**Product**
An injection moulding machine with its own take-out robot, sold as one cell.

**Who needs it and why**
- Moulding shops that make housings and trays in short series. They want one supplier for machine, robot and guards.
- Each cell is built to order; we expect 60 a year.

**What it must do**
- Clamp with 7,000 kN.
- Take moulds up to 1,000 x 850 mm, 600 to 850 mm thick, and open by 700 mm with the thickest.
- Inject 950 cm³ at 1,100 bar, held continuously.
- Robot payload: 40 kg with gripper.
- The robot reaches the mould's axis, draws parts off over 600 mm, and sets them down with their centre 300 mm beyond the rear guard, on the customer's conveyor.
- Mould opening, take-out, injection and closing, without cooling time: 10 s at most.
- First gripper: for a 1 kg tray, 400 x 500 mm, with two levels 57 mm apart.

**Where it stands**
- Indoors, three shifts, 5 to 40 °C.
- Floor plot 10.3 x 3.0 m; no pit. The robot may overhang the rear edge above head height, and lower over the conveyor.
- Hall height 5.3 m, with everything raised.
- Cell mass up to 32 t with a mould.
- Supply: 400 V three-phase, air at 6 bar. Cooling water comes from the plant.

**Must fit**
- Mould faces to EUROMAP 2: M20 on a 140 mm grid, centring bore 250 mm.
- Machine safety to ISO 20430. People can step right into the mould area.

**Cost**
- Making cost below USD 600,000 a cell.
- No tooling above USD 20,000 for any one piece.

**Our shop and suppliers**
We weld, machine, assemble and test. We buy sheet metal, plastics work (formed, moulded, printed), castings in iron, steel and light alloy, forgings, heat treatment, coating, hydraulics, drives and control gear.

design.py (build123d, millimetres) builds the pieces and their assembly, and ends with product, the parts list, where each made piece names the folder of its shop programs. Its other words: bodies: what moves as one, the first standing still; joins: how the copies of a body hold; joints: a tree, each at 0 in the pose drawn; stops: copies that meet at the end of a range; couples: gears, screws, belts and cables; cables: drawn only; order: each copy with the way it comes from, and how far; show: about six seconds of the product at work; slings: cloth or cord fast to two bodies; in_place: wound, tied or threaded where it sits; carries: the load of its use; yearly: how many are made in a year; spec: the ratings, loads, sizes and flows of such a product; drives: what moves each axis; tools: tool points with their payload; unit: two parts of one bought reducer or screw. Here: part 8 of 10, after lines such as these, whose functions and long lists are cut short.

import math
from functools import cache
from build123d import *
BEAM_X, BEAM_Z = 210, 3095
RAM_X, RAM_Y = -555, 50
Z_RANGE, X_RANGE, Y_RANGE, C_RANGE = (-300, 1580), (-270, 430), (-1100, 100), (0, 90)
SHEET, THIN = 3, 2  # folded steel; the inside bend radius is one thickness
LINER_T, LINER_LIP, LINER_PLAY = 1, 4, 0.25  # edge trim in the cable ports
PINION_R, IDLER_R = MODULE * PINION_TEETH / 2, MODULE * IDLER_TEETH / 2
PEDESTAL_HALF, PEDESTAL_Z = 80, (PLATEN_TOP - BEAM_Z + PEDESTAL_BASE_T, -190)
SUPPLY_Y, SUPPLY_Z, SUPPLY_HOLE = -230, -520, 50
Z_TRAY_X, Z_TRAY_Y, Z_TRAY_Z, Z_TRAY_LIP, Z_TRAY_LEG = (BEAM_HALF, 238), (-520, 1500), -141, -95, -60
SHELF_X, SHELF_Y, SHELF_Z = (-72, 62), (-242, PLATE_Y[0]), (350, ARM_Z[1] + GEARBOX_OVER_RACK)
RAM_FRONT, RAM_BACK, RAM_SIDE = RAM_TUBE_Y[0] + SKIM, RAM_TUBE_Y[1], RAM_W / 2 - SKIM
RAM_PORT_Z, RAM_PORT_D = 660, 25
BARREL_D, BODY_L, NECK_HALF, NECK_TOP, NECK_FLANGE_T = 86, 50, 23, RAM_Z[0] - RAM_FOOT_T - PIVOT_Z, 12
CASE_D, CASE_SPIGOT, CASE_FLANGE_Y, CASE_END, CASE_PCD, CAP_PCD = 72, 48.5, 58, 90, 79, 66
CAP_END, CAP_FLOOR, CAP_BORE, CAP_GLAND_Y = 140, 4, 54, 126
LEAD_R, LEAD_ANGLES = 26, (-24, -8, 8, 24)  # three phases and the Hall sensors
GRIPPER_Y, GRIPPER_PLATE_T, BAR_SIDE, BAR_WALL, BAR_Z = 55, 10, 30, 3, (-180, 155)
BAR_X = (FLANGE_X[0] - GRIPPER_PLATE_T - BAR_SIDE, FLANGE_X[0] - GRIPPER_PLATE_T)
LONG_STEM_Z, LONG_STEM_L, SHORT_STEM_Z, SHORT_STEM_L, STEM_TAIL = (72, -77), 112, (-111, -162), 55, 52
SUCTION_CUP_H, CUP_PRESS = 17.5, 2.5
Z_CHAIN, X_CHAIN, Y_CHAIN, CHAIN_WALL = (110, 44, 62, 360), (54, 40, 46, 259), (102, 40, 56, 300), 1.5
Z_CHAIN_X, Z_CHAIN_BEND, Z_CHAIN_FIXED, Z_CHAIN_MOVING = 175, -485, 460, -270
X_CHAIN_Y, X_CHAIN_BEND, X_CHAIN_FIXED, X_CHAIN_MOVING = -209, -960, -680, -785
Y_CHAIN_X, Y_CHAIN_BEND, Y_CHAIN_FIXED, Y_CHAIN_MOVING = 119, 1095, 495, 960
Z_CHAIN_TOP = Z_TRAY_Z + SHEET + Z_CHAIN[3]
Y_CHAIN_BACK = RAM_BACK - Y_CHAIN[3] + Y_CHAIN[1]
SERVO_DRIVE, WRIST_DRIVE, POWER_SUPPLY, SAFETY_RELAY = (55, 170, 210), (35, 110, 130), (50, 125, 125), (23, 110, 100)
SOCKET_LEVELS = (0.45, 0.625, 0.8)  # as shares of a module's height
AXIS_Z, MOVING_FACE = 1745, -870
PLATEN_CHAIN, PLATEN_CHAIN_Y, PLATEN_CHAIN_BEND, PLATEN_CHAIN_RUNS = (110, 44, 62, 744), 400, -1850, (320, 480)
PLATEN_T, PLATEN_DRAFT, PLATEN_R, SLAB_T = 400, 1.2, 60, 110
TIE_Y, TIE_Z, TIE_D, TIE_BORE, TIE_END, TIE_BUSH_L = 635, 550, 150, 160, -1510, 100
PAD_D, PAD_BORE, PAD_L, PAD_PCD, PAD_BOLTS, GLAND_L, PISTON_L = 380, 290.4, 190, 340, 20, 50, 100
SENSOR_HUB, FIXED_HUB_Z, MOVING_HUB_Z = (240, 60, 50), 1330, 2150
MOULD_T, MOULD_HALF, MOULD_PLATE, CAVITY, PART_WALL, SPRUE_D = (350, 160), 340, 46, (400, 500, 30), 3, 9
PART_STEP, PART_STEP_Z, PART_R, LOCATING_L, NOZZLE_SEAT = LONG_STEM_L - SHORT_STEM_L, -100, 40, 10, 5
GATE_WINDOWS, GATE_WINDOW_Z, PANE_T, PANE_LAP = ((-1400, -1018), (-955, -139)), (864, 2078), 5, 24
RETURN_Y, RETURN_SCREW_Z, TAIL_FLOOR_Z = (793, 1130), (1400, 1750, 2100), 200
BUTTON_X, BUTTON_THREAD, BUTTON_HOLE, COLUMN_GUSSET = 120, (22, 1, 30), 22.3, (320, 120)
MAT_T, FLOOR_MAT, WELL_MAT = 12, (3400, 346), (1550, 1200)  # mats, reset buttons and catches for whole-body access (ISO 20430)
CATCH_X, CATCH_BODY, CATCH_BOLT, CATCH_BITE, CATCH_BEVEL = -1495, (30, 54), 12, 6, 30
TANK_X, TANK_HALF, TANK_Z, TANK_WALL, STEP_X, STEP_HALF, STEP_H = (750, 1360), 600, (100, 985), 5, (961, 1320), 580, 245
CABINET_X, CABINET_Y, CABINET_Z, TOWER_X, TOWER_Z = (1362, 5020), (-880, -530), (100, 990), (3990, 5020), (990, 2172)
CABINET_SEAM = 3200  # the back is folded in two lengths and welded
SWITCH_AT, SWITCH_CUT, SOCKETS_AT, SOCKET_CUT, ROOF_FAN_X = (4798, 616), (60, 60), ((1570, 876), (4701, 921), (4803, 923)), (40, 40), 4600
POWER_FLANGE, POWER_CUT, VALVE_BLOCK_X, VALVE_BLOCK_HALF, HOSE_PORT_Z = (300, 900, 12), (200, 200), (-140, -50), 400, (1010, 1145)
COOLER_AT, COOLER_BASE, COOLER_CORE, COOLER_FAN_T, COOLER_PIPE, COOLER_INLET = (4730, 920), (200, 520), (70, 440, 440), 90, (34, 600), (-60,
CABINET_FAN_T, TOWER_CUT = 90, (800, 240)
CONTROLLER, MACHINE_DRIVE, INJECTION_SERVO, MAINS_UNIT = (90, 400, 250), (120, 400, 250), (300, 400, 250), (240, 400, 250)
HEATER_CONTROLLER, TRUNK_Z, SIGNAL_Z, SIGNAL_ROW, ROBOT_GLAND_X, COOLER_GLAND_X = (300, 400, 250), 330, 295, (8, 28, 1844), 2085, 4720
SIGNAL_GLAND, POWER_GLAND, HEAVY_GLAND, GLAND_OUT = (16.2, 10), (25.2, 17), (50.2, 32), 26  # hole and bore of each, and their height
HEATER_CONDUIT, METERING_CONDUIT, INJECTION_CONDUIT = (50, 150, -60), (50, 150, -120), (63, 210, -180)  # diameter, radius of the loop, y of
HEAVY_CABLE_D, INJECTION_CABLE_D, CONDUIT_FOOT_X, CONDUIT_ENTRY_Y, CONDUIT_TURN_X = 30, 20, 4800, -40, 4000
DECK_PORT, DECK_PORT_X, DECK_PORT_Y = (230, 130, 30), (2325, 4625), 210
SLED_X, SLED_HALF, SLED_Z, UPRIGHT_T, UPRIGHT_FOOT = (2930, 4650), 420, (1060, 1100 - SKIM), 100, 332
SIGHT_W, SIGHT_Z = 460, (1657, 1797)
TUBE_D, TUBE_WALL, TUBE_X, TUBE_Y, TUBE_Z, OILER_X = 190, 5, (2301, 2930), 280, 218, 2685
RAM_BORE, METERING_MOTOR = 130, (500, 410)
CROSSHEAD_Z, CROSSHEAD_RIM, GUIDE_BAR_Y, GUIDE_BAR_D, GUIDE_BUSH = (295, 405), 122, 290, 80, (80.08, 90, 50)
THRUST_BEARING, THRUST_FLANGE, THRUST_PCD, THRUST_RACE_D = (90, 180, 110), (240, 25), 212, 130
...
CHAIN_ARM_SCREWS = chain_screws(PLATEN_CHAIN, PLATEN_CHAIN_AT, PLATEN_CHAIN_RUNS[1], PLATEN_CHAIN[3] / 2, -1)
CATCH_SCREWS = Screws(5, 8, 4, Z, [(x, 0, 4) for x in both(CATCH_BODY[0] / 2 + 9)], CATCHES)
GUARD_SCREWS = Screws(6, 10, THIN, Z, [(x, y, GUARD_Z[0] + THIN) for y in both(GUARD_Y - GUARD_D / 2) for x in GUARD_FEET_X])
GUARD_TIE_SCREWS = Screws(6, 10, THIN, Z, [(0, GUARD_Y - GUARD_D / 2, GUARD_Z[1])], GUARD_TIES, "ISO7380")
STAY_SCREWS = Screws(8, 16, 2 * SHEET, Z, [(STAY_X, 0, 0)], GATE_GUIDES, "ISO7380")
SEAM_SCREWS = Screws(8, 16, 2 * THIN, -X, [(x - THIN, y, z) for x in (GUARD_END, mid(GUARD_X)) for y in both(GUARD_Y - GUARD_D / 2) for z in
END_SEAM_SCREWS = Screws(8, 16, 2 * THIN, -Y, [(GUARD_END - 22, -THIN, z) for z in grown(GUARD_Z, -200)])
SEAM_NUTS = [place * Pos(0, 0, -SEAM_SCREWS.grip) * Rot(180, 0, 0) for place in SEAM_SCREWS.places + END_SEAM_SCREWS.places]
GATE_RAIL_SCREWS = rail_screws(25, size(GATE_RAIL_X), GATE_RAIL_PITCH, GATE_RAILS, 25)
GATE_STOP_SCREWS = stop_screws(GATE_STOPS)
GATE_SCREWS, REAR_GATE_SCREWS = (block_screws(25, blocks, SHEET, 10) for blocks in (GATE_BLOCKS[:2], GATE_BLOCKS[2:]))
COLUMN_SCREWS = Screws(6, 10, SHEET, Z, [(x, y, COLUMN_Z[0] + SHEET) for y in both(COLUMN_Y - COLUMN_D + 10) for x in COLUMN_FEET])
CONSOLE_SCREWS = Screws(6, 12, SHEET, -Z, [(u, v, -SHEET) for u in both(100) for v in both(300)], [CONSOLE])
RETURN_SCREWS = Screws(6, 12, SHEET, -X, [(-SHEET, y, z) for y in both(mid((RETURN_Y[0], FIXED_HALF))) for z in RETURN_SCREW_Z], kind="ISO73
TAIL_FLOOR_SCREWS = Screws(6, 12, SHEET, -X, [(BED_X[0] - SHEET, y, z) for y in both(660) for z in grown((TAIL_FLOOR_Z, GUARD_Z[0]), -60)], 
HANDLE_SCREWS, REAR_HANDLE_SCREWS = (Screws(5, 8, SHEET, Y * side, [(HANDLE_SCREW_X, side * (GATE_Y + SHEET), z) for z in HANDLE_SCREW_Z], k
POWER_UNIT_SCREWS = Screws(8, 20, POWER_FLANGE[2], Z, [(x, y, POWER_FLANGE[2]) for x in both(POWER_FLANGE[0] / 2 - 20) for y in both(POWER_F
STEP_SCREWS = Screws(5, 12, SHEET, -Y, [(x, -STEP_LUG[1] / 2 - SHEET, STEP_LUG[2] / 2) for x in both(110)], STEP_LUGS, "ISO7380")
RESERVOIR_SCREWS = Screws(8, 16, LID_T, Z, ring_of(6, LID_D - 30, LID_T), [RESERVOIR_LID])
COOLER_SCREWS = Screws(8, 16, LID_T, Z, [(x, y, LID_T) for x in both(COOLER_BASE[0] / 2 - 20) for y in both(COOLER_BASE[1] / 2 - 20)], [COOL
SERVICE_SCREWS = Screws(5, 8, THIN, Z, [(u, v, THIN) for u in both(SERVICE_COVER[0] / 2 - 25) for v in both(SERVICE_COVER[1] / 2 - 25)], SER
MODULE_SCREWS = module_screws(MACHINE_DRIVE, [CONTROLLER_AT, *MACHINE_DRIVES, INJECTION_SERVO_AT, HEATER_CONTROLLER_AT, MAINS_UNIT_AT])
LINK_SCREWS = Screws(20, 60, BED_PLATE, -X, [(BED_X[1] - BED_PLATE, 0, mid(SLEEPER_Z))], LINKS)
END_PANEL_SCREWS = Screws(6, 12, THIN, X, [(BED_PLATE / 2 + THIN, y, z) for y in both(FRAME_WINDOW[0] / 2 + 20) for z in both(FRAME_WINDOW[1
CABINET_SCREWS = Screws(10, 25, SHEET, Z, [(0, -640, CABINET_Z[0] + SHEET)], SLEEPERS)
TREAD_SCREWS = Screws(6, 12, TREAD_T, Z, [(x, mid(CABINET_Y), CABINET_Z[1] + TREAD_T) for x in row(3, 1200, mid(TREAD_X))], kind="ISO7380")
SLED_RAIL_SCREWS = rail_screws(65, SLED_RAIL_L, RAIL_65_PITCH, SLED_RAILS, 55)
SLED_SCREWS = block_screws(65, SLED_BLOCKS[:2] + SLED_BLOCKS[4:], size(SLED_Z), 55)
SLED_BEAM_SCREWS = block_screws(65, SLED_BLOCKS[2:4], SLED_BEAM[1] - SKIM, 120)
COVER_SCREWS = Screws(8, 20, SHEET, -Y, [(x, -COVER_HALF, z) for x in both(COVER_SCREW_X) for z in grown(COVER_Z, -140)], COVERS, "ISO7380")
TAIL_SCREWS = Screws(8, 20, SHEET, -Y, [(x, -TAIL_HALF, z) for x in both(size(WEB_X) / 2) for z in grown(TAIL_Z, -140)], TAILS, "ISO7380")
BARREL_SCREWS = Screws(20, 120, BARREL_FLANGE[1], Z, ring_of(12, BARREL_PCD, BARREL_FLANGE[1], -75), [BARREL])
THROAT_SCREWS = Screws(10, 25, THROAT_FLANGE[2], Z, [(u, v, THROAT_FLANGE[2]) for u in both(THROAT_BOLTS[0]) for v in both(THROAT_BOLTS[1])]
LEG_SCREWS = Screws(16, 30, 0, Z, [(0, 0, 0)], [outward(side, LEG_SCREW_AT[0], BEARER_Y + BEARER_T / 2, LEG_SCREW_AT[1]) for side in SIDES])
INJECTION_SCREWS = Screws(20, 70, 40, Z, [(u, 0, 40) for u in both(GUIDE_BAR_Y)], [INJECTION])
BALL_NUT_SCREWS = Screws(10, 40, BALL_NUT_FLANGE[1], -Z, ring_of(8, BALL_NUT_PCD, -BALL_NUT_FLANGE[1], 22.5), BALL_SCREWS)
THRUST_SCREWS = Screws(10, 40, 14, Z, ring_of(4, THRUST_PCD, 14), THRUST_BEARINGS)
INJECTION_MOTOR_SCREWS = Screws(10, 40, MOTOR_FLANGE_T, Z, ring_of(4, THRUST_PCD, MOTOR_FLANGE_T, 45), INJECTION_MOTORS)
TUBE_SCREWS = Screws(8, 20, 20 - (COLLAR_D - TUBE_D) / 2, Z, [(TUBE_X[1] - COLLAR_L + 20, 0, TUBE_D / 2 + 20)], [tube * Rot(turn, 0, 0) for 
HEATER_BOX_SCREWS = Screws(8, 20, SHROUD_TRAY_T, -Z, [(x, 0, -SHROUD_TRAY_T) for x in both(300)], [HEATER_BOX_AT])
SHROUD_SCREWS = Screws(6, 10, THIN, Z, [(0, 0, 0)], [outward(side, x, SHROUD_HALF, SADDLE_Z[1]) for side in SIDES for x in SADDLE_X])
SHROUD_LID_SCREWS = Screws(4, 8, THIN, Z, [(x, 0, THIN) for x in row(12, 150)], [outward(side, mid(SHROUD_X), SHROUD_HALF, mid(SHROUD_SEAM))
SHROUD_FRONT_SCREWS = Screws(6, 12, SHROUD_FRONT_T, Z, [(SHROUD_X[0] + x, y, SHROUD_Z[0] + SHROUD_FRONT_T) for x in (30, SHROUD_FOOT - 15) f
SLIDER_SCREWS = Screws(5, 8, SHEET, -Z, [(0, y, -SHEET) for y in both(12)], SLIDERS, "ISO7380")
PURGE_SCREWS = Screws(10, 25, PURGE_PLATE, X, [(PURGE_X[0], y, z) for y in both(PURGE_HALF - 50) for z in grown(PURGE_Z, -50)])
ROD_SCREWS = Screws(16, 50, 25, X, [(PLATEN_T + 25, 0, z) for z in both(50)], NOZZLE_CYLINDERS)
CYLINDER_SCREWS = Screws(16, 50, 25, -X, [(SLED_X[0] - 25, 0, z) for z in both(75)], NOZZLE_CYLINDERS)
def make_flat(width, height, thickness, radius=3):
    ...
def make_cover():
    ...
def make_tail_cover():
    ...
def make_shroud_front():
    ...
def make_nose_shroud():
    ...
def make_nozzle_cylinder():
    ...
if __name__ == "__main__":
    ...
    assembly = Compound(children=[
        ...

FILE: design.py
        *[place * screw(SHROUD_LID_SCREWS) for place in SHROUD_LID_SCREWS.places],  # X tray screw
        FLOOR * make_shroud_front(),  # Shroud front-1
        Pos(0, 0, AXIS_Z) * make_nose_shroud(),  # Nose shroud-1
        *[place * screw(SHROUD_FRONT_SCREWS) for place in SHROUD_FRONT_SCREWS.places],  # Air unit screw
        *[place * make_nozzle_cylinder() for place in NOZZLE_CYLINDERS],  # Nozzle cylinder
        *[place * screw(CYLINDER_SCREWS) for place in CYLINDER_SCREWS.places],  # Rod screw
        *[place * make_cover() for place in COVERS],  # Injection cover

        *[place * make_flat(SIGHT_W, size(SIGHT_Z), PANE_T, 12) for place in SIGHTS],  # Sight pane
        *[place * screw(COVER_SCREWS) for place in COVER_SCREWS.places],  # Cover screw
        *[place * make_tail_cover() for place in TAILS],  # Tail cover
        *[place * screw(TAIL_SCREWS) for place in TAIL_SCREWS.places],  # Cover screw
        *[place * screw(TUBE_SCREWS) for place in TUBE_SCREWS.places],  # Cover screw
    ])


# ---------------------------------------------------------------- the product

S235, S355, STAINLESS, IRON, GREY_IRON, CAST_STEEL = "mild steel S235", "structural steel S355", "stainless steel 304", "ductile iron", "cast iron", "cast steel"
CASE_STEEL, ALLOY_STEEL, BRASS = "case-hardening steel 16MnCr5", "alloy steel 42CrMo4", "brass C360"
ALUMINIUM, ALUMINIUM_SHEET, NYLON = "aluminium 6061-T6", "aluminium 5052-H32", "PA12"
GREEN, LIGHT, GREY, SLATE = "#98c84a paint", "#b9bbbd paint", "#77787a paint", "#58595c paint"
DARK, ANTHRACITE, BLACK = "#48494c paint", "#2b2c2e paint", "#131314 paint"
BARE, BLACKENED, ANODISED, GREY_ANODISED = "steel", "blackened steel", "black anodised aluminium", "grey anodised aluminium"

GEARMOTOR = "servo motor 400 V 1.65 kW at 4500 rpm, 3.5 N m, 11 N m peak, multiturn encoder, 24 V brake of 9 N m, with planetary gearbox 5 to 1"
Y_GEARMOTOR = "servo motor 400 V 3.1 kW at 4500 rpm, 6.5 N m, 16 N m peak, multiturn encoder, 24 V brake of 15 N m, with planetary gearbox 5 to 1"
TORQUE_MOTOR = "frameless torque motor 60 x 10, bore 33, 48 V, 0.5 N m, 1.5 N m peak, Hall sensors"
STRAIN_WAVE = "strain wave reducer, cup type, high-torque series, size 20, 160 to 1, 52 N m, 120 N m peak, bore 9 with a 3 mm keyway, boss for eight M5"
WRIST_BRAKE = "spring-applied holding brake 24 V, 0.8 N m, bore 6 with a flat"
CROSSED_ROLLER = "sealed crossed roller bearing 40 x 65 x 10"
AIR_SERVICE = "air service unit G1/2 with shut-off valve, filter regulator and gauge"
PLATEN_DRIVE = "ball screw 50 x 40 with turning nut, servo motor 400 V 15 kW and brake"
NOZZLE_CYLINDER = "hydraulic cylinder 80 / 45 x 610, double-acting, fed through its rod, with end flanges"
LOCK_CYLINDER = "screw-in hydraulic cylinder 16 / 10 x 25, M24 x 1.5, double-acting, with T-head and two 24 V end switches"
BALL_SCREW = "high-load ball screw 100 x 20 with flanged nut, ends machined, 200 kN"
THRUST_UNIT = "flanged axial-radial roller bearing 90 x 180 x 110, sealed, 325 kN dynamic, 1,300 kN static"
INJECTION_MOTOR = "servo motor 400 V 21 kW with planetary gearbox 5:1 and splined hollow shaft, 450 N m, 700 N m peak, absolute encoder"
METERING_UNIT = "water-cooled torque motor 400 V 72 kW with splined hollow shaft, 2,300 N m, 3,000 N m peak, 300 rpm"
PLASTICISER = "plasticising barrel 70 with worm (shank tapped left-hand), nozzle, and ten heater bands 400 V 36 kW with thermocouples"
EJECTOR_UNIT = "hydraulic ejector cylinder 110 / 60 x 250, 120 kN, with stroke transducer and 24 V valves for itself and the locks"
MOVING_MOULD = "injection mould, moving half"
OPERATOR_PANEL = "operator panel 24 V, 21 inch touch screen and dial"
BEACON_LAMP, ISOLATOR = "signal beacon 24 V, blue", "snap-in handle of the main switch, lockable"
GATE_CATCH = "solenoid latch 24 V 10 W, bevelled bolt 12 x 12, stroke 8, sprung out, with position switch"
CABINET_HINGE = "weld-on cabinet hinge 12 x 40"
BOXES = ("Oil tank", "Reservoir", "Drive cabinet", "Roof box")
GATE_PIECES = ("Gate block", "Narrow pane", "Wide pane", "Pane stud", "Pane frame", "Pane nut", "Handle plate", "Gate handle", "Gate tag")
LOCK_NUMBERS = range(1, len(HALF_NUTS) + 1)
DOOR_NAMES = ("Socket door-1", "Grille door-1", "Plain door-1", "Plain door-2", "Cowl door-1", "Grille door-2", "Switch door-1", "Tower grille door-1", "Tower cowl door-1")

SCREWS = {"Pedestal screw": PEDESTAL_SCREWS, "Connector screw": CONNECTOR_SCREWS, "Beam screw": BEAM_SCREWS, "Z rail screw": Z_RAIL_SCREWS,
          "Z rack screw": Z_RACK_SCREWS, "Z stop screw": Z_STOP_SCREWS, "Z tray screw": Z_TRAY_SCREWS, "Z chain screw": Z_CHAIN_SCREWS,
          "End box screw": END_BOX_SCREWS, "Earth screw": EARTH_SCREW, "Servo drive screw": SERVO_DRIVE_SCREWS, "Wrist drive screw": WRIST_DRIVE_SCREWS,
          "Supply screw": POWER_SUPPLY_SCREWS, "Relay screw": SAFETY_RELAY_SCREWS, "Air unit screw": AIR_UNIT_SCREWS, "End hood screw": END_HOOD_SCREWS,
          "Z block screw": Z_BLOCK_SCREWS, "Z striker screw": Z_STRIKER_SCREWS, "Z gearbox screw": Z_GEARBOX_SCREWS, "Z bracket screw": Z_BRACKET_SCREWS,
          "Z chain end screw": Z_CHAIN_END_SCREWS, "Arm screw": ARM_SCREWS, "Arm tip screw": ARM_TIP_SCREWS, "X rail screw": X_RAIL_SCREWS,
          "X rack screw": X_RACK_SCREWS, "X tray screw": X_TRAY_SCREWS, "X chain screw": X_CHAIN_SCREWS, "Z hood screw": Z_HOOD_SCREWS,
          "X block screw": X_BLOCK_SCREWS, "Y block screw": Y_BLOCK_SCREWS, "Shelf screw": SHELF_SCREWS, "X gearbox screw": X_GEARBOX_SCREWS,
          "X chain end screw": X_CHAIN_END_SCREWS, "Lug screw": LUG_SCREWS, "Y gearbox screw": Y_GEARBOX_SCREWS, "Axle screw": AXLE_SCREWS,
          "Y bracket screw": Y_BRACKET_SCREWS, "Y chain screw": Y_CHAIN_SCREWS, "X hood screw": X_HOOD_SCREWS, "Apron screw": APRON_SCREWS,
          "Ram head screw": RAM_HEAD_SCREWS, "Ram stop screw": RAM_STOP_SCREWS, "Y rail screw": Y_RAIL_SCREWS, "Y rack screw": Y_RACK_SCREWS,
          "Valve base screw": VALVE_BASE_SCREWS, "Valve screw": VALVES_SCREWS, "Bus module screw": BUS_MODULE_SCREWS, "Y chain end screw": Y_CHAIN_END_SCREWS,
          "Valve cover screw": VALVE_COVER_SCREWS, "Wrist screw": WRIST_SCREWS, "Ring screw": RING_SCREWS, "Spline screw": SPLINE_SCREWS, "Case screw": CASE_SCREWS,
          "Brake screw": BRAKE_SCREWS, "Encoder screw": ENCODER_SCREWS, "Cap screw": CAP_SCREWS, "Sensor box screw": SENSOR_BOX_SCREWS, "Board screw": BOARD_SCREWS,
          "Lid screw": LID_SCREWS, "Cup screw": CUP_SCREWS, "Swing screw": SWING_SCREWS, "Flange screw": FLANGE_SCREWS, "Tool screw": TOOL_SCREWS,
          "Bar screw": BAR_SCREWS, "Platen rail screw": PLATEN_RAIL_SCREWS, "Platen stop screw": PLATEN_STOP_SCREWS, "Platen foot screw": PLATEN_FOOT_SCREWS,
          "Pad screw": PAD_SCREWS, "Mould screw": MOULD_SCREWS, "Shoe screw": SHOE_SCREWS, "Travel screw": TRAVEL_SCREWS, "Lock screw": LOCK_SCREWS,
          "Ejector screw": EJECTOR_SCREWS, "Guard screw": GUARD_SCREWS, "Seam screw": SEAM_SCREWS, "End seam screw": END_SEAM_SCREWS,
          "Gate rail screw": GATE_RAIL_SCREWS, "Gate stop screw": GATE_STOP_SCREWS, "Gate screw": GATE_SCREWS, "Rear gate screw": REAR_GATE_SCREWS,
          "Column screw": COLUMN_SCREWS, "Stay screw": STAY_SCREWS, "Guard tie screw": GUARD_TIE_SCREWS, "Console screw": CONSOLE_SCREWS, "Link screw": LINK_SCREWS,
          "End panel screw": END_PANEL_SCREWS, "Cabinet screw": CABINET_SCREWS, "Tread screw": TREAD_SCREWS, "Sled rail screw": SLED_RAIL_SCREWS,
          "Purge screw": PURGE_SCREWS, "Rod screw": ROD_SCREWS, "Sled screw": SLED_SCREWS, "Heater box screw": HEATER_BOX_SCREWS, "Barrel screw": BARREL_SCREWS,
          "Injection screw": INJECTION_SCREWS, "Shroud screw": SHROUD_SCREWS, "Cylinder screw": CYLINDER_SCREWS, "Cover screw": COVER_SCREWS,
          "Tail screw": TAIL_SCREWS, "Guard sheet screw": TAIL_FLOOR_SCREWS, "Return screw": RETURN_SCREWS, "Handle screw": HANDLE_SCREWS,
          "Rear handle screw": REAR_HANDLE_SCREWS, "Step screw": STEP_SCREWS, "Power unit screw": POWER_UNIT_SCREWS, "Reservoir screw": RESERVOIR_SCREWS,
          "Service screw": SERVICE_SCREWS, "Module screw": MODULE_SCREWS, "Leg screw": LEG_SCREWS, "Magnet screw": MAGNET_SCREWS, "Fixed hub screw": FIXED_HUB_SCREWS,
          "Moving hub screw": MOVING_HUB_SCREWS, "Platen chain screw": PLATEN_CHAIN_SCREWS, "Chain arm screw": CHAIN_ARM_SCREWS, "Catch screw": CATCH_SCREWS,
          "Cooler screw": COOLER_SCREWS, "Throat screw": THROAT_SCREWS, "Shroud lid screw": SHROUD_LID_SCREWS, "Shroud front screw": SHROUD_FRONT_SCREWS,
          "Slider screw": SLIDER_SCREWS,
          "Anchor screw": ANCHOR_SCREWS, "Stay foot screw": STAY_FOOT_SCREWS, "Arch screw": ARCH_SCREWS, "Sled beam screw": SLED_BEAM_SCREWS,
          "Thrust screw": THRUST_SCREWS, "Ball nut screw": BALL_NUT_SCREWS, "Injection motor screw": INJECTION_MOTOR_SCREWS, "Tube screw": TUBE_SCREWS}
REPEATED = {"Beam end": BEAM_ENDS, "End box post": END_POSTS, "Z rail": Z_RAILS, "Stop block": Z_STOPS + Z_STRIKERS, "Z buffer": Z_BUFFERS,
            "Z tray nut": Z_CHAIN_SCREWS.nuts(), "End box nut": END_BOX_NUTS, "Air unit nut": AIR_UNIT_SCREWS.nuts(), "Servo drive": SERVO_DRIVES,
            "Z block": Z_BLOCKS, "Gearbox": GEARBOXES[:2], "Gearbox output": PINIONS[:2], "Servo motor": [Z_GEARBOX, X_GEARBOX],
            "Servo rotor": [Z_GEARBOX, X_GEARBOX], "Pinion": PINIONS, "Pinion key": PINIONS, "Set screw": SET_SCREWS, "Z bracket nut": Z_CHAIN_END_SCREWS.nuts(),
            "Arm dowel": ARM_DOWELS, "X rail": X_RAILS, "Buffer": X_BUFFERS + Y_BUFFERS, "X tray nut": X_CHAIN_SCREWS.nuts(), "Runner block": X_BLOCKS + Y_BLOCKS,
            "Idler bearing inner": IDLER_BEARINGS, "Idler bearing outer": IDLER_BEARINGS, "Y bracket nut": Y_BRACKET_NUTS,
            "Valve base nut": VALVE_BASE_NUTS, "Shaft bearing inner": SHAFT_BEARINGS, "Shaft bearing outer": SHAFT_BEARINGS,
            "Lead bush": LEAD_HOLES, "Flange dowel": FLANGE_DOWELS, "Tool dowel": TOOL_DOWELS, "Bar plug": BAR_PLUGS, "Long stem": LONG_STEMS, "Short stem": SHORT_STEMS, "Stem nut": STEM_NUTS,
            "Suction cup": CUPS, "Bed side": BED_SIDES, "Bed flange": BED_SIDES, "Bed top": BED_TOPS, "Bed rib": BED_RIBS, "Bed cross plate": BED_CROSSES,
            "Guard outrigger": OUTRIGGERS, "Outrigger plug": OUTRIGGER_PLUGS, "Short outrigger": BRACKETS, "Gate track": TRACKS, "Bed foot": BED_FEET,

            "Foot nut": FOOT_NUTS, "Platen rail": PLATEN_RAILS, "Heavy block": PLATEN_BLOCKS + SLED_BLOCKS, "Platen stop": PLATEN_STOPS, "Tie bar bush": TIE_BUSHES,
            "Spindle anchor": TRAVELS, "Travel spindle": TRAVELS, "Pad cylinder": PADS, "Pad gland": PADS,
            "Outer seal": OUTER_SEALS, "Inner seal": INNER_SEALS, "Oil elbow": OIL_ELBOWS, "Pad cover": DOMES, "Pad sensor": PAD_SENSORS, "Tie bar": PADS,
            "Piston": PADS, "Piston screw": PISTON_SCREWS.places, "Platen shoe": BED_TOPS, "Travel drive": TRAVELS,
            "Tie bar lock": LOCKS, "Guard panel": GUARDS, "End guard": END_GUARDS, "Seam nut": SEAM_NUTS, "Gate rail": GATE_RAILS, "Gate stop": GATE_STOPS,
            "Gate block": GATE_BLOCKS, "Narrow pane": NARROW_PANES, "Wide pane": WIDE_PANES, "Gate handle": HANDLES, "Column stay": STAYS,
            "Gate guide": GATE_GUIDES, "Guard tie": GUARD_TIES, "Gate switch": GATE_SWITCHES, "Gate switch nut": GATE_SWITCH_NUTS, "Sleeper": SLEEPERS,
            "Bed link": LINKS, "Sleeper foot": SLEEPER_FEET_AT, "Frame side": FRAME_SIDES, "Frame cross plate": FRAME_CROSSES, "Grille door": [DOORS[1], DOORS[5]],
            "Plain door": DOORS[2:4], "Blank plate": BLANKS, "Door lock": DOOR_SCREWS, "Door nut": DOOR_NUTS, "Door hinge": HINGES, "Hinge leaf": HINGES,
            "Grille": GRILLES, "Cowl": COWLS, "Socket": SOCKETS, "Tread nut": TREAD_SCREWS.nuts(), "Sled rail": SLED_RAILS, "Purge guard rail": PURGE_RAILS,
            "Nozzle rod": NOZZLE_CYLINDERS, "Sled cheek": CHEEKS, "Rear upright": REAR_UPRIGHTS, "Barrel bearer": BEARERS, "Spindle tube": TUBES, "Tube cap": TUBES,
            "Lubricator": OILERS, "Barrel shroud": SHROUDS, "Nozzle cylinder": NOZZLE_CYLINDERS, "Injection cover": COVERS, "Sight pane": SIGHTS,
            "Tail cover": TAILS, "Guard floor": GUARD_FLOORS, "Cover seal": COVER_SEALS, "Guide strip": PADS, "Shoe gusset": BED_TOPS, "Half nut": HALF_NUTS,
            "Lock cylinder": LOCK_CYLINDERS, "Lock rod": LOCK_CYLINDERS, "Lock cover": LOCK_COVERS, "Pane stud": PANE_STUDS, "Pane frame": PANE_FRAMES,
            "Pane nut": PANE_NUTS, "Handle plate": HANDLE_PLATES, "Gate tag": GATE_TAGS, "Step lug": STEP_LUGS, "Drain plug": DRAIN_PLUGS,
            "Service cover": SERVICE_COVERS, "Rear grille": REAR_GRILLES, "Machine drive": MACHINE_DRIVES, "Module nut": MODULE_SCREWS.nuts(),
            "Yoke screw": YOKE_SCREWS, "Yoke nut": YOKE_NUTS, "Door slider": SLIDERS, "Column gusset": COLUMN_GUSSETS, "Floor mat": FLOOR_MATS, "Spindle key": TRAVELS,
            "Spindle nut": SPINDLE_NUTS, "Pad magnet": PAD_MAGNETS, "Sensor hub": SENSOR_HUBS, "Platen tray nut": PLATEN_CHAIN_SCREWS.nuts(), "Gate catch": CATCHES,
            "Catch bolt": CATCHES, "Stop button": STOP_BUTTONS, "Reset button": RESET_BUTTONS, "Button nut": BUTTON_NUTS, "Signal gland": SIGNAL_GLANDS,
            "Power gland": POWER_GLANDS, "Heavy gland": HEAVY_GLANDS, "Cabinet fan": CABINET_FANS, "Deck liner": DECK_PORTS, "Tube collar": COLLARS,
            "Piston seal": PISTON_SEALS, "Rod seal": OUTER_SEALS, "Pad pin": PAD_PINS, "Sled foot": SLED_FEET, "Cheek ledge": CHEEK_LEDGES, "Shroud saddle": SADDLES,
            "Hood standoff": STANDOFFS.places, "Eye bolt": EYE_BOLTS, "Guide bar": GUIDE_BARS, "Guide bush": GUIDE_BUSHES, "Thrust bearing outer": THRUST_BEARINGS, "Thrust bearing inner": THRUST_BEARINGS,
            "Thrust nut": THRUST_NUTS, "Injection spindle": BALL_SCREWS, "Ball nut": BALL_SCREWS, "Injection motor": INJECTION_MOTORS, "Injection motor output": HOLLOW_SHAFTS}
COUNT = {name: len(places) for name, places in REPEATED.items()} | {name: len(group.places) for name, group in SCREWS.items()}
# Sets of the same standard part are one piece, which has the name of the first set
ONE_PIECE = [("Z stop screw", "Z striker screw", "Gate stop screw"), ("Connector screw", "Magnet screw"), ("X tray screw", "Shroud lid screw"), ("Servo drive screw",
             "Wrist drive screw", "Supply screw", "Relay screw", "Valve screw", "Bus module screw", "Fixed hub screw", "Moving hub screw", "Catch screw",
             "Module screw"), ("Arm tip screw", "X block screw", "Y block screw", "Y rail screw", "Wrist screw"), ("Z rack screw", "Y rack screw"), ("Z rail screw",
             "Shelf screw"), ("Z tray screw", "Guard tie screw"), ("Platen rail screw", "Sled rail screw", "Sled screw"), ("Cabinet screw", "Purge screw",
             "Throat screw"), ("Air unit screw", "Console screw", "Shroud front screw"), ("Rod screw", "Cylinder screw"), ("Cover screw", "Tail screw",
             "Tube screw"), ("Z tray nut", "End box nut", "Z bracket nut", "X tray nut", "Y bracket nut", "Valve base nut", "Platen tray nut", "Module nut"),
             ("Air unit nut", "Door nut", "Tread nut"), ("Beam dowel", "Arm dowel"), ("Wrist dowel", "Tool dowel", "Flange dowel"), ("Beam port liner",
             "Harness liner"), ("Gate switch", "Purge switch"), ("Gate tag", "Purge tag"), ("Arm screw", "Stay foot screw", "Thrust screw", "Ball nut screw",
             "Injection motor screw"), ("Mould screw", "Arch screw"), ("Anchor screw", "Injection screw"), ("End box screw", "Valve base screw", "Guard screw",
             "Gate screw", "Rear gate screw", "Column screw", "Shroud screw"), ("Seam screw", "End seam screw", "Reservoir screw", "Cooler screw"), ("Tool screw",
             "Power unit screw", "Heater box screw"), ("Z gearbox screw", "X rail screw", "X rack screw", "X gearbox screw", "Lug screw", "Y gearbox screw",
             "Ram head screw", "Ram stop screw", "Flange screw", "Gate rail screw"), ("Encoder screw", "Lid screw"), ("Z chain screw", "Z chain end screw",
             "X chain screw", "X chain end screw", "Y chain screw", "Y chain end screw", "Valve cover screw", "Platen chain screw", "Chain arm screw",
             "Handle screw", "Rear handle screw", "Slider screw"), ("End hood screw", "Z bracket screw", "Z hood screw", "X hood screw", "Apron screw", "Step screw"), ("Shoe screw", "Ejector screw"),
             ("Pedestal screw", "Link screw"), ("Guard sheet screw", "Return screw", "End panel screw", "Tread screw"), ("Stem nut", "Gate switch nut",
             "Purge switch nut")]
LATER_SETS = {name: (sets[0], sum(COUNT.get(earlier, 1) for earlier in sets[:i])) for sets in ONE_PIECE for i, name in enumerate(sets) if i}


def copies(name):
    piece, before = LATER_SETS.get(name, (name, 0))
    return [f"{piece}-{before + i + 1}" for i in range(COUNT.get(name, 1))]


def every(*names):
    """All copies of these pieces or sets; a name with its number, or a group's, stands for itself."""
    return [copy for name in names for copy in ([name] if name[-1].isdigit() or name[0] == "@" else copies(name))]


def some(name, first, last):
    return every(name)[first - 1:last]


def share(name, number, of):
    """The copies that belong to one of several like groups."""
    count = COUNT[name] // of
    return some(name, count * (number - 1) + 1, count * number)


def in_cabinet_back(kind, sets):
    """Joins each copy to the length of the cabinet's back that it sits in."""
    return [join for name, places in sets.items() for copy, place in zip(every(name), places)
            for join in joined(kind, "Cabinet back end" if place.position.X > CABINET_SEAM else "Cabinet back", copy)]


def made(folder, material, finish):
    return {"folder": folder, "material": material, "finish": finish}


def bought(name, material, finish, grams, **more):
    return {"bought": name, "material": material, "finish": finish, "grams": grams, **more}


def stud(d, length):
    return [thread(True, d, (0, 0, 0), (0, 0, -length))]


def high_tensile(screws, grams):
    threads = [thread(True, screws.d, (0, 0, min(0, 2 * screws.d + 12 - screws.length)), (0, 0, -screws.length))]
    return bought(f"socket cap screw ISO 4762 M{screws.d} x {screws.length}, class 12.9", ALLOY_STEEL, BLACKENED, grams, threads=threads)


def stem_threads(length):
    return [thread(True, 12, (0, 0, 0), (0, 0, -40), 1), thread(False, 5, (0, 0, length), (0, 0, length - 7))]


def journal_thread(journal):
    return thread(True, THRUST_THREAD[0], (0, 0, journal[1] - 2), (0, 0, journal[1] + THRUST_THREAD[2]), THRUST_THREAD[1])


def button_thread(male, end):
    return [thread(male, BUTTON_THREAD[0], (0, 0, 0), (0, 0, end), BUTTON_THREAD[1])]


def numbers(vector):
    return [round(v, 3) + 0 for v in vector]


def put(way, travel, *names):
    return {"put": every(*names), "from": numbers(way), "travel": travel}


def lead(path, *names):
    return {"put": every(*names), "path": [numbers(move) for move in path]}


def start(*names):
    return {"put": every(*names)}


def group(name, *steps):
    return {"group": name, "steps": [one for step in steps for one in (step if isinstance(step, list) else [step])]}


def drive_in(*names):
    """A step for each way that these screws go in."""
    steps = []
    for name in names:
        ways = [numbers(Plane(place).z_dir) for place in SCREWS[name].places]
        for way in sorted({tuple(way) for way in ways}):
            steps.append(put(way, SCREWS[name].length + 2, *[copy for copy, own in zip(every(name), ways) if tuple(own) == way]))
    return steps


def press_in(*names):
    """A step for each way that these clinch nuts go in."""
    ways = {copy: tuple(numbers(Plane(place).z_dir)) for name in names for copy, place in zip(every(name), REPEATED[name])}
    return [put(way, 5, *[copy for copy, own in ways.items() if own == way]) for way in sorted(set(ways.values()))]


def fitted(sheet, *nuts):
    return group(sheet, start(sheet), press_in(*nuts))


def threaded(name):
    return {"put": every(name), "in_place": "threaded"}


def joined(how, name, *others):
    """Each of the others joined to one copy."""
    return [[other, every(name)[0], how] for other in every(*others)]


def paired(how, name, other):
    return [[a, b, how] for a, b in zip(every(name), every(other))]


def joint(name, kind, on, moves, place, axis, span=None, **more):
    return {"name": name, "type": kind, "on": on, "moves": moves, "at": numbers(place.position), "axis": numbers(axis), **({"range": list(span)} if span else {}), **more}


def stops(name, span, *pairs):
    return [{"joint": name, "at": at, "between": list(pair)} for at, pair in zip(span, pairs)]


def gearmotor(name, motor, rotor, output, number, way):
    """A gearmotor with its key and pinion; way points from the pinion to the motor."""
    across = Plane(PINIONS[number - 1]).x_dir
    return group(name, start(*motor, rotor, output), put(across, 10, f"Pinion key-{number}"), put(-way, 45, f"Pinion-{number}"), put(across, 10, f"Set screw-{number}"))


def run(body, frame, *corners):
    return [(body, (frame * Pos(*corner[:3])).position, corner[3] if len(corner) > 3 else None) for corner in corners]


def cable(d, finish, *runs):
    """A cable along straight runs, bent at each corner to four diameters or to the radius given there."""
    corners = [corner for part in runs for corner in part]
    ways = [(b[1] - a[1]).normalized() for a, b in zip(corners, corners[1:])]
    through = [(corners[0][0], corners[0][1], ways[0])]
    for (body, at, radius), before, after in zip(corners[1:], ways, ways[1:]):
        reach = (radius or 4 * d) * math.tan(math.radians(before.get_angle(after)) / 2)
        through += [(body, at - before * reach, before), (body, at + after * reach, after)]
    through.append((corners[-1][0], corners[-1][1], ways[-1]))
    kept = [point for point, last in zip(through, [None, *through]) if not last or (point[1] - last[1]).length > 2]
    return {"d": d, "finish": finish, "through": [[body, numbers(at), numbers(way)] for body, at, way in kept]}


def plugs(place, module, frame=BEAM):
    """A point in each of a module's sockets, from the lowest up."""
    return [(frame.inverse() * place * Pos(0, 5 - module[1] / 2, level * module[2])).position for level in SOCKET_LEVELS]


def wire(d, finish, body, frame, *corners):
    """A cable on one body, bent to three diameters."""
    return cable(d, finish, run(body, frame, *[(*corner, 3 * d) for corner in corners]))


def link(d, a, b):
    """A lead inside the end housing, from one socket to another."""
    return wire(d, SHEATH, "frame", BEAM, a, (a.X, LINK_BEND_Y, a.Z), (b.X, LINK_BEND_Y, b.Z), b)


def supply_lead(d, socket, lane, end, *between):
    """From a power supply at the back of the end housing along its outer wall to a socket at the front."""
    y = between[-1][1] if between else socket.Y
    return wire(d, SHEATH, "frame", BEAM, socket, *between, (lane, y, socket.Z), (lane, LINK_BEND_Y, end.Z), (end.X, LINK_BEND_Y, end.Z), end)


def through_beam(lane, end):
    return run("frame", BEAM, (1 - PEDESTAL_HALF, SUPPLY_Y + lane, SUPPLY_Z), (0, SUPPLY_Y + lane, SUPPLY_Z), (0, SUPPLY_Y + lane, BEAM_PORT[2] - lane),
               (0, BEAM_PORT[1], BEAM_PORT[2] - lane), *end)


def to_z_chain(socket, lane, sag=0):
    """From a socket in the end housing along the tray, or in a loop under it."""
    loop = [(lane, 1525, -100, 33), (lane, 1500, Z_TRAY_Z - sag, 50), (lane, 1220, Z_TRAY_Z - sag, 200), (lane, 1060, Z_LOWER)] if sag else [(lane, 1500, Z_LOWER)]
    return run("frame", BEAM, (*socket,), (socket.X, 1650, socket.Z), (lane, 1600, -100), *loop)


def z_chain(lane):
    radius = (Z_UPPER - Z_LOWER) / 2
    return run("frame", BEAM, (lane, Z_CHAIN_FIXED, Z_LOWER), (lane, Z_CHAIN_BEND - radius, Z_LOWER, radius)) + run("Z carriage", BEAM, (lane, Z_CHAIN_BEND - radius, Z_UPPER, radius))


def x_chain(z_lane, level, lane):
    """From the Z chain's end past the Z motor and through the X chain."""
    lower, upper = SHELF_Z[0] - X_CHAIN[3] + X_CHAIN[1] / 2, SHELF_Z[0] - X_CHAIN[1] / 2
    radius = (upper - lower) / 2
    return (run("Z carriage", BEAM, (z_lane, CABLE_GAP_Y, Z_UPPER), (60, CABLE_GAP_Y, level), (-90, CABLE_GAP_Y, level), (-300, lane, lower), (X_CHAIN_BEND - radius, lane, lower, radius))
            + run("X carriage", BEAM, (X_CHAIN_BEND - radius, lane, upper, radius)))


def y_chain(x_lane, lane):
    """From the X chain's end through the Y chain into the valve box."""
    front, rear = Y_CHAIN_BACK - Y_CHAIN[1] / 2, RAM_BACK - Y_CHAIN[1] / 2
    radius = (rear - front) / 2
    return (run("X carriage", HEAD, (lane, x_lane, X_UPPER), (lane, front, 440), (lane, front, Y_CHAIN_BEND + radius, radius))
            + run("ram", HEAD, (lane, rear, Y_CHAIN_BEND + radius, radius), (lane, rear, 895, 25), (lane, 122, 880, 25)))


def down_ram(x, level, out):
    """From the valve box down inside the ram and out of the wrist's neck."""
    return run("ram", HEAD, (x, 130, RAM_PORT_Z + level, 25), (x, RAM_Y + level, RAM_PORT_Z + level, 25)) + run("ram", WRIST, (x, BODY_L / 2 + level, out, 25))


def stem_hose(first, second, side, *between):
    """From one stem's port to the next one's, on this side of the bar."""
    ends = [[(STEM_TAIL_X - 4, GRIPPER_Y + side * y, z) for y in (4, 25)] for z in (first, second)]
    return cable(4, SHEATH, run("swing", WRIST, *ends[0], *between, *ends[1][::-1]))


def vacuum_hose(port, lane, out, y, stem):
    """From a vacuum generator down the ram to a stem, wound half a turn round the wrist motor: it slackens as the wrist tips."""
    return cable(6, SHEATH, run("ram", HEAD, (port, 115, 760), (port, 115, 660 + port), (50, 115, 660 + port)), down_ram(lane, -6, out),
                 run("ram", WRIST, (lane, y, out, 18), (55, y, out - 10), (75, y, 25)),
                 run("swing", WRIST, (0, y + 12, stem), (STEM_TAIL_X - 4, y + 12, stem, 18), (STEM_TAIL_X - 4, GRIPPER_Y + 4, stem)))


def stator_lead(hole):
    x, z = hole.X / 3.3, LEAD_R - 0.6
    return wire(2, SHEATH, "ram", WRIST, (x, CAP_GLAND_Y + 1, CASE_D / 2), (x, CAP_GLAND_Y + 1, z), (x, CAP_GLAND_Y - 9, z), hole + (0, 16, -0.3), hole + (0, -7.5, -0.3))


def oil_hose(elbow):
    """From a pad's elbow to the valve block."""
    x, y, z = (elbow * Pos(30, 0, 20)).position
    side, port = math.copysign(1, y), 140 if x < PLATEN_T + PAD_L else 200
    level, turn = (1085, [(x, side * 420, z), (x, side * 420, 1085)]) if z > AXIS_Z else (1040, [(x, side * 420, z)])
    return wire(16, SHEATH, "frame", FLOOR, (x, y, z), *turn, (x, side * port, level), (VALVE_FACE, side * port, level))


def lock_hose(cylinder):
    """A twin hose from the ejector's valve block to a lock cylinder."""
    x, y, z = (cylinder * Pos(0, 0, 20)).position
    side, outer = math.copysign(1, y), abs(z - AXIS_Z) > TIE_Z
    lane, level = (462, 20) if outer else (480, 8)
    level = 1560 + math.copysign(level, z - AXIS_Z)
    return wire(8, SHEATH, "moving platen", FLOOR, (x, side * 130, level), (x, side * lane, level), (x, side * lane, z), (x, y - side * 18, z))


def cabinet_lead(d, a, b, level):
    return wire(d, SHEATH, "frame", FLOOR, a, (a.X, a.Y, level), (b.X, b.Y, level), b)


def trunk(socket, gland, lane, top, *corners, rise=0):
    """From a socket in the cabinet through its gland, under the tank into the clamp bed, and up to this height."""
    x, _, z = gland.position
    along = [(socket.X, socket.Y, z + rise)] * (abs(x - socket.X) > 1)
    return run("frame", FLOOR, (*socket,), *along, (x, socket.Y, z), (x, lane, z), (x, lane, 45), (TANK_X[1], lane, 45), (TANK_X[1] - 100, lane, 82),
               (RISER_X, lane, 82), (RISER_X, lane, top), *corners)


def signal_trunk(number, *way):
    return trunk(CONTROL_IO + X * (9 * number - 36), SIGNAL_GLANDS[number], *way, rise=10 * number)


def deck_loop(conduit, port, body, start, foot, turn):
    """A conduit's way from the injection unit to a port. On the deck it makes a flat loop, which rolls with the nozzle's stroke."""
    (diameter, radius, near), (x, _, top) = conduit, port.position
    level, far, down = top + LINER_T + diameter / 2, near + 2 * radius, x - math.copysign(radius + 10 - DECK_PORT[0] / 2, turn - x)
    corners = [(*at, radius) for at in (start, (foot, near, level), (turn, near, level), (turn, far, level), (down, far, level))]
    return run(body, FLOOR, *corners[:3]) + run("frame", FLOOR, *corners[3:])


def to_injection_unit(finish, socket, conduit, *way):
    """A cable to the cabinet, and the conduit that it lies in as far as the gland."""
    loop, (diameter, radius, _) = deck_loop(conduit, *way), conduit
    x, y, _ = loop[-1][1]
    loop += run("frame", FLOOR, (x, y, TRUNK_Z, radius), (socket.X, y, TRUNK_Z, radius))
    return [cable(HEAVY_CABLE_D, finish, loop, run("frame", FLOOR, (socket.X, socket.Y, TRUNK_Z, 90), (*socket,))),
            cable(diameter, SHEATH, loop, run("frame", FLOOR, (socket.X, CABINET_Y[1] + GLAND_OUT, TRUNK_Z)))]


def alongside(corners, offset):
    """The corners of a way that keeps its distance from another, beginning at this offset."""
    ways = [(b[1] - a[1]).normalized() for a, b in zip(corners, corners[1:])]
    shifted = []
    for (body, at, radius), before, after in zip(corners, [ways[0], *ways], [*ways, ways[-1]]):
        offset -= before * (offset.dot(before + after) / (1 + before.dot(after)))
        inward = offset.dot(after - before) / (2 * math.tan(math.radians(before.get_angle(after)) / 2)) if before != after else 0
        shifted.append((body, at + offset, radius and radius - inward))
    return shifted

def injection_cables(socket):
    """One cable for each injection motor, from the servo to the terminals in the metering motor's flange. Their conduit rolls outside that motor's."""
    (diameter, radius, near), (x, y, z) = INJECTION_CONDUIT, CONDUIT_GLAND_AT.position
    apart, plug = METERING_CONDUIT[2] - near, socket.X + 3 * INJECTION_CABLE_D
    loop = deck_loop(INJECTION_CONDUIT, DECK_PORTS[1], "crosshead", METERING_ENTRY - Y * apart, CONDUIT_FOOT_X, CONDUIT_TURN_X - apart)
    down, far, _ = loop[-1][1]
    loop += run("frame", FLOOR, *[(*at, z, radius) for at in ((down, far), (down, far - 1.5 * radius), (x, y + radius / 2))])
    inside = run("frame", FLOOR, (x, socket.Y, z, 70), (x, socket.Y, TRUNK_Z, 70), (plug, socket.Y, TRUNK_Z, 70), (plug, socket.Y, socket.Z))
    return [*[cable(INJECTION_CABLE_D, ORANGE, alongside(loop + inside, Vector(u, v) * (INJECTION_CABLE_D / 2))) for u, v in CORNERS],
            cable(diameter, SHEATH, loop, run("frame", FLOOR, (x, y + GLAND_OUT, z)))]


def injection_lead(u, v):
    """From the terminals in the metering motor's flange to an injection motor."""
    flange, tail = size(SLED_X), CROSSHEAD_Z[1] + THRUST_FLANGE[1] + INJECTION_MOTOR_L
    inner, outer = (u * (TUBE_Y - 70), v * TUBE_Z), (u * TUBE_Y, v * TUBE_Z)
    return wire(INJECTION_CABLE_D, ORANGE, "crosshead", DRIVE_AXIS, (*inner, flange), (*inner, flange - 120), (*outer, tail + 120), (*outer, tail))


def platen_loop(lane, *corners):
    """Along the tray in the bed, and through the energy chain to the moving platen."""
    (bend, y, middle), radius = PLATEN_CHAIN_AT.position + Y * lane, (PLATEN_CHAIN[3] - PLATEN_CHAIN[1]) / 2
    (low, high), floor, mouth = both(radius, middle), PLATEN_TRAY.position.Z + SHEET + 8, bend + PLATEN_CHAIN_RUNS[0]
    return (run("frame", FLOOR, (520, y, TRAY_ENTRY_Z), (50, y, floor), (mouth + 300, y, floor), (mouth + 100, y, low), (mouth, y, low), (bend - radius, y, low, radius))
            + run("moving platen", FLOOR, (bend - radius, y, high, radius), *[(*corner, 48) for corner in ((CHAIN_RISER[0], y, high), (CHAIN_RISER[0], y, CHAIN_RISER[1]), *corners)]))


def to_ejector(lane):
    y = PLATEN_CHAIN_Y + lane
    return platen_loop(lane, (-1440, y, 1300), (-1440, y - 300, 1420), (-1440, y - 300, AXIS_Z - 225))


def hub_lead(port, *corners):
    """From a sensor, button or catch to the back of the fixed platen, and there to a port of the hub."""
    (_, y, z), socket, level = corners[-1], FIXED_HUB_IN + Y * (10 * port), 1451 - 8 * abs(port)
    return wire(5, SHEATH, "frame", FLOOR, *corners, (socket.X, y, z), (socket.X, y, level), (socket.X, socket.Y, level), socket)


def pad_lead(sensor):
    x, y, z = (sensor * Pos(0, 0, 100)).position
    side = int(math.copysign(1, y))
    return hub_lead(side * (1 if z > AXIS_Z else 7), (x, y - side * 40, z), (x, side * 435, z))


def catch_lead(side):
    y, z = side * GATE_MIDDLE, CATCHES[0].position.Z + 2.5
    return hub_lead(3 * side, (CATCH_X + CATCH_BODY[0] / 2, y, z + 15), (CATCH_X + 40, y, z + 15), (CATCH_X + 80, y, z), (-40, y, z), (-40, side * 1000, z))


def mat_lead(side):
    y, z = side * mid((BED_WALL, RETURN_Y[0])), FLOOR_MATS[0].position.Z + MAT_T / 2
    return hub_lead(6 * side, ((GUARD_END + FLOOR_MAT[0]) / 2, y, z), (40, y, z), (40, side * 880, z), (40, side * 880, 860))


def lock_lead(number):
    """From a lock cylinder's two end switches to the hub on the moving platen."""
    x, y, z = (LOCK_CYLINDERS[number] * Pos(0, 0, 20)).position
    side, rank = math.copysign(1, y), number % 2 + 2 * (number // 4)
    socket, lane, level = MOVING_HUB_IN + Y * (side * (20 + 15 * rank)), side * (230 + 10 * rank), 2050 + 10 * rank
    return wire(5, SHEATH, "moving platen", FLOOR, (x - 18, y, z), (x - 45, y, z), (x - 45, lane, z), (x - 45, lane, level), (x - 45, socket.Y, level), (socket.X, socket.Y, level), socket)


def fan_lead(a, b):
    """From one cabinet fan's terminals to the next one's."""
    ends = [[(fan * Pos(side * 95, -95, -CABINET_FAN_T - z)).position for z in (0, 40)] for fan, side in ((a, 1), (b, -1))]
    return wire(7, SHEATH, "frame", FLOOR, *ends[0], *ends[1][::-1])


def to_robot(d, socket, gland, lane, x, pin):
    return cable(d, SHEATH, trunk(socket, gland, lane, 900 + pin, (RISER_X, 852, 900 + pin), (x, 852, 900 + pin), (x, 852, 2420), (x, 740, 2510), (20 + pin, 400, 2510),
                                  (20 + pin, SUPPLY_Y + pin, BEAM_Z + SUPPLY_Z), (*(CONNECTOR * Pos(pin, 0, 24)).position,)))


def gate_leads(i):
    """A switch of the operator's gate goes to the console, its twin on the rear gate to the controller."""
    (x, y, z), lane, level = (GATE_SWITCHES[i] * Pos(0, 0, 30)).position, 110 - 15 * i, 940 + 10 * i
    end = CONSOLE.position + (-9, 0, 6 * i - 3)
    return [wire(5, SHEATH, "frame", FLOOR, (x, y, z), (lane, y, z), (lane, y, end.Z + 80), (end.X, y, end.Z), end),
            cable(5, SHEATH, signal_trunk(1 + i, 175 - 15 * i, level, (RISER_X, 1000, level), (lane, 1000, level), (lane, -y, 1200), (lane, -y, z), (x, -y, z)))]


Z_LOWER, Z_UPPER, X_UPPER, CABLE_GAP_Y = Z_CHAIN_TOP - Z_CHAIN[3] + Z_CHAIN[1] / 2, Z_CHAIN_TOP - Z_CHAIN[1] / 2, SHELF_Z[0] - X_CHAIN[1] / 2, -188
ORANGE, BLUE, SHEATH = "#e8842c rubber", "#4a86c8 plastic", "black rubber"
DRIVE_OUT, DRIVE_CONTROL, DRIVE_IN = zip(*[plugs(place, SERVO_DRIVE) for place in SERVO_DRIVES], plugs(WRIST_DRIVE_AT, WRIST_DRIVE))
RELAY_IN, RELAY_STO, RELAY_BUS = plugs(SAFETY_RELAY_AT, SAFETY_RELAY)
(LOGIC_OUT, FAN_OUT, LOGIC_IN), (WRIST_OUT, _, WRIST_IN) = (plugs(place, POWER_SUPPLY) for place in POWER_SUPPLIES)
LINK_BEND_Y = 1690
CONTROL_IO, CONTROL_STO, CONTROL_IN = plugs(CONTROLLER_AT, CONTROLLER, FLOOR)
METERING_ENTRY = Vector(CONDUIT_FOOT_X, CONDUIT_ENTRY_Y, AXIS_Z - METERING_MOTOR[0] / 2)
MOTOR_OUT, MOTOR_STO, MOTOR_IN = zip(*[plugs(place, MACHINE_DRIVE, FLOOR) for place in (*MACHINE_DRIVES, INJECTION_SERVO_AT)])
SERVICE_WAY, ROBOT_WAY, DRIVE_WAYS = plugs(MAINS_UNIT_AT, MAINS_UNIT, FLOOR)
HEATER_OUT, HEATER_BUS, HEATER_IN = plugs(HEATER_CONTROLLER_AT, HEATER_CONTROLLER, FLOOR)
(_, FIXED_HUB_IN, FIXED_HUB_BUS), (_, MOVING_HUB_IN, MOVING_HUB_BUS) = (plugs(hub, SENSOR_HUB, FLOOR) for hub in SENSOR_HUBS)
CABINET_BUS = (CONTROL_STO, *MOTOR_STO[:3], HEATER_BUS, MOTOR_STO[3])
FAN_WAY, COOLER_WAY, FAN_IN = SERVICE_WAY - X * 20, SERVICE_WAY + X * (COOLER_GLAND_X - SWITCH_AT[0]), (CABINET_FANS[-1] * Pos(95, -95, -CABINET_FAN_T)).position
COOLER_PORT, COOLER_MOTOR = COOLER.position + COOLER_INLET, COOLER.position + (COOLER_CORE[0] / 2 + COOLER_FAN_T, 0, COOLER_CORE[2] / 2)
CHAIN_RISER = (MOVING_BACK - 30, 1130)
RISER_X, VALVE_FACE, TRAY_ENTRY_Z = 650, mid(STEP_X) + VALVE_BLOCK_X[0], 400
STEM_TAIL_X = BAR_X[0] + STEM_TAIL
STRIP = CAVITY[2] + 5  # the ejector pushes the part off its core while the robot gives way
OVERTRAVEL = 20  # between the working points and the buffers
PICK_X, PICK_Y, SET_DOWN_Z = X_RANGE[0] + 2 * OVERTRAVEL, Y_RANGE[0] + OVERTRAVEL, Z_RANGE[1] - OVERTRAVEL
PART_FACE = RAM_X + PICK_X + BAR_X[0] - LONG_STEM_L - SUCTION_CUP_H + CUP_PRESS  # all four cups press on the stepped part
MOULD_OPEN = PART_FACE - (MOVING_FACE + MOULD_T[0] + CAVITY[2] - PART_STEP)
PINION_TURN, IDLER_TURN = math.degrees(1 / PINION_R), math.degrees(1 / IDLER_R)  # degrees a millimetre

product = {
    "name": "Cartesian take-out robot on a two-platen injection moulding machine",
    "yearly": 60,
    "pieces": {
        "Pedestal base": made("pedestal_base", S355, ANTHRACITE),
        "Pedestal port side": made("pedestal_port_side", S355, ANTHRACITE),
        "Pedestal side": made("pedestal_side", S355, ANTHRACITE),
        "Pedestal front": made("pedestal_front", S355, ANTHRACITE),
        "Pedestal rear": made("pedestal_rear", S355, ANTHRACITE),
        "Pedestal top": made("pedestal_top", S355, ANTHRACITE),
        "Base connector": bought("modular heavy-duty connector, bulkhead size 16 B: 400 V 40 A, signal, bus and air inserts", "aluminium A380", DARK, 420),
        "Beam foot": made("beam_foot", S355, DARK),
        "Beam channel": made("beam_channel", S235, DARK),
        "Beam top": made("beam_top", S355, DARK),
        "Beam end": made("beam_end", S355, DARK),
        "Beam dowel": {"bought": "ISO2338 10x30"},
        "Diamond pin": bought("hardened locating pin 10 x 30 with diamond head", "bearing steel 100Cr6", "steel", 15),
        "Z rail": bought("profile rail size 30, 2240 long", "bearing steel 100Cr6", "steel", 10000),
        "Z rack": bought("hardened gear rack module 2, 24 x 24 x 2011", "steel C45", "blackened steel", 8100),
        "Stop block": made("stop_block", S355, BLACKENED),
        "Z buffer": bought("polyurethane buffer 30 x 20 with stud M8", "TPU", "black rubber", 25, threads=stud(8, 16)),
        "Z tray": made("z_tray", S235, DARK),
        "Z tray nut": {"bought": "CLINCH M5"},
        "Z chain": bought("energy chain 110 x 44, radius 158, end brackets with strain-relief combs", "PA6", "black plastic", 2600, flexible=True),
        "End box": made("end_box", S235, DARK),
        "End box post": made("end_box_post", S235, DARK),
        "End box rib": made("end_box_rib", S235, DARK),
        "Filter fan": bought("snap-in filter fan 24 V 9 W, 120 m3/h, cut-out 125 x 125", "ABS", "#454648 plastic", 420),
        "Air unit nut": {"bought": "CLINCH M6"},
        "Earth tag": bought("crimp ring terminal M5, 1.5 to 2.5 mm2, for the earth wire", "copper", "tin", 1.2),
        "Beam port liner": bought("self-adhesive edge trim, cut to 157", "PVC", "black plastic", 3),
        "End port liner": bought("self-adhesive edge trim, cut to 353", "PVC", "black plastic", 4),
        "Servo drive": bought("servo drive 400 V, 8 A, 24 A peak, with fan, STO, braking resistor and brake output", "aluminium A380", LIGHT, 2200),
        "Wrist drive": bought("servo drive 48 V, 6 A, 18 A peak, with STO and brake output", "aluminium A380", LIGHT, 450),
        "Logic supply": bought("power supply 400 V to 24 V 10 A, fused", "aluminium 5052-H32", LIGHT, 750),
        "Wrist supply": bought("power supply 400 V to 48 V 10 A, fused", "aluminium 5052-H32", LIGHT, 900),
        "Safety relay": bought("safety relay 24 V, two channels, one instant and two delayed outputs (SS1), bus port", "PC", "yellow plastic", 200),
        "Air unit": bought(AIR_SERVICE, "aluminium A380", LIGHT, 1300),
        "Air knob": bought(AIR_SERVICE, "ABS", "#c0281e plastic", 20),
        "End hood": made("end_hood", "ABS", DARK),
        "End trim": made("end_trim", NYLON, GREEN),
        "Z block": bought("ball runner block size 30, sealed", "bearing steel 100Cr6", "steel", 880, threads=block_threads(30)),
        "Z carriage": made("z_carriage", ALUMINIUM, ANODISED),
        "Gearbox": bought(GEARMOTOR, "steel C45", ANTHRACITE, 2100),
        "Gearbox output": bought(GEARMOTOR, "steel C45", "steel", 1300),
        "Servo motor": bought(GEARMOTOR, "aluminium A380", ANTHRACITE, 4000),
        "Servo rotor": bought(GEARMOTOR, "steel C45", "steel", 1500),
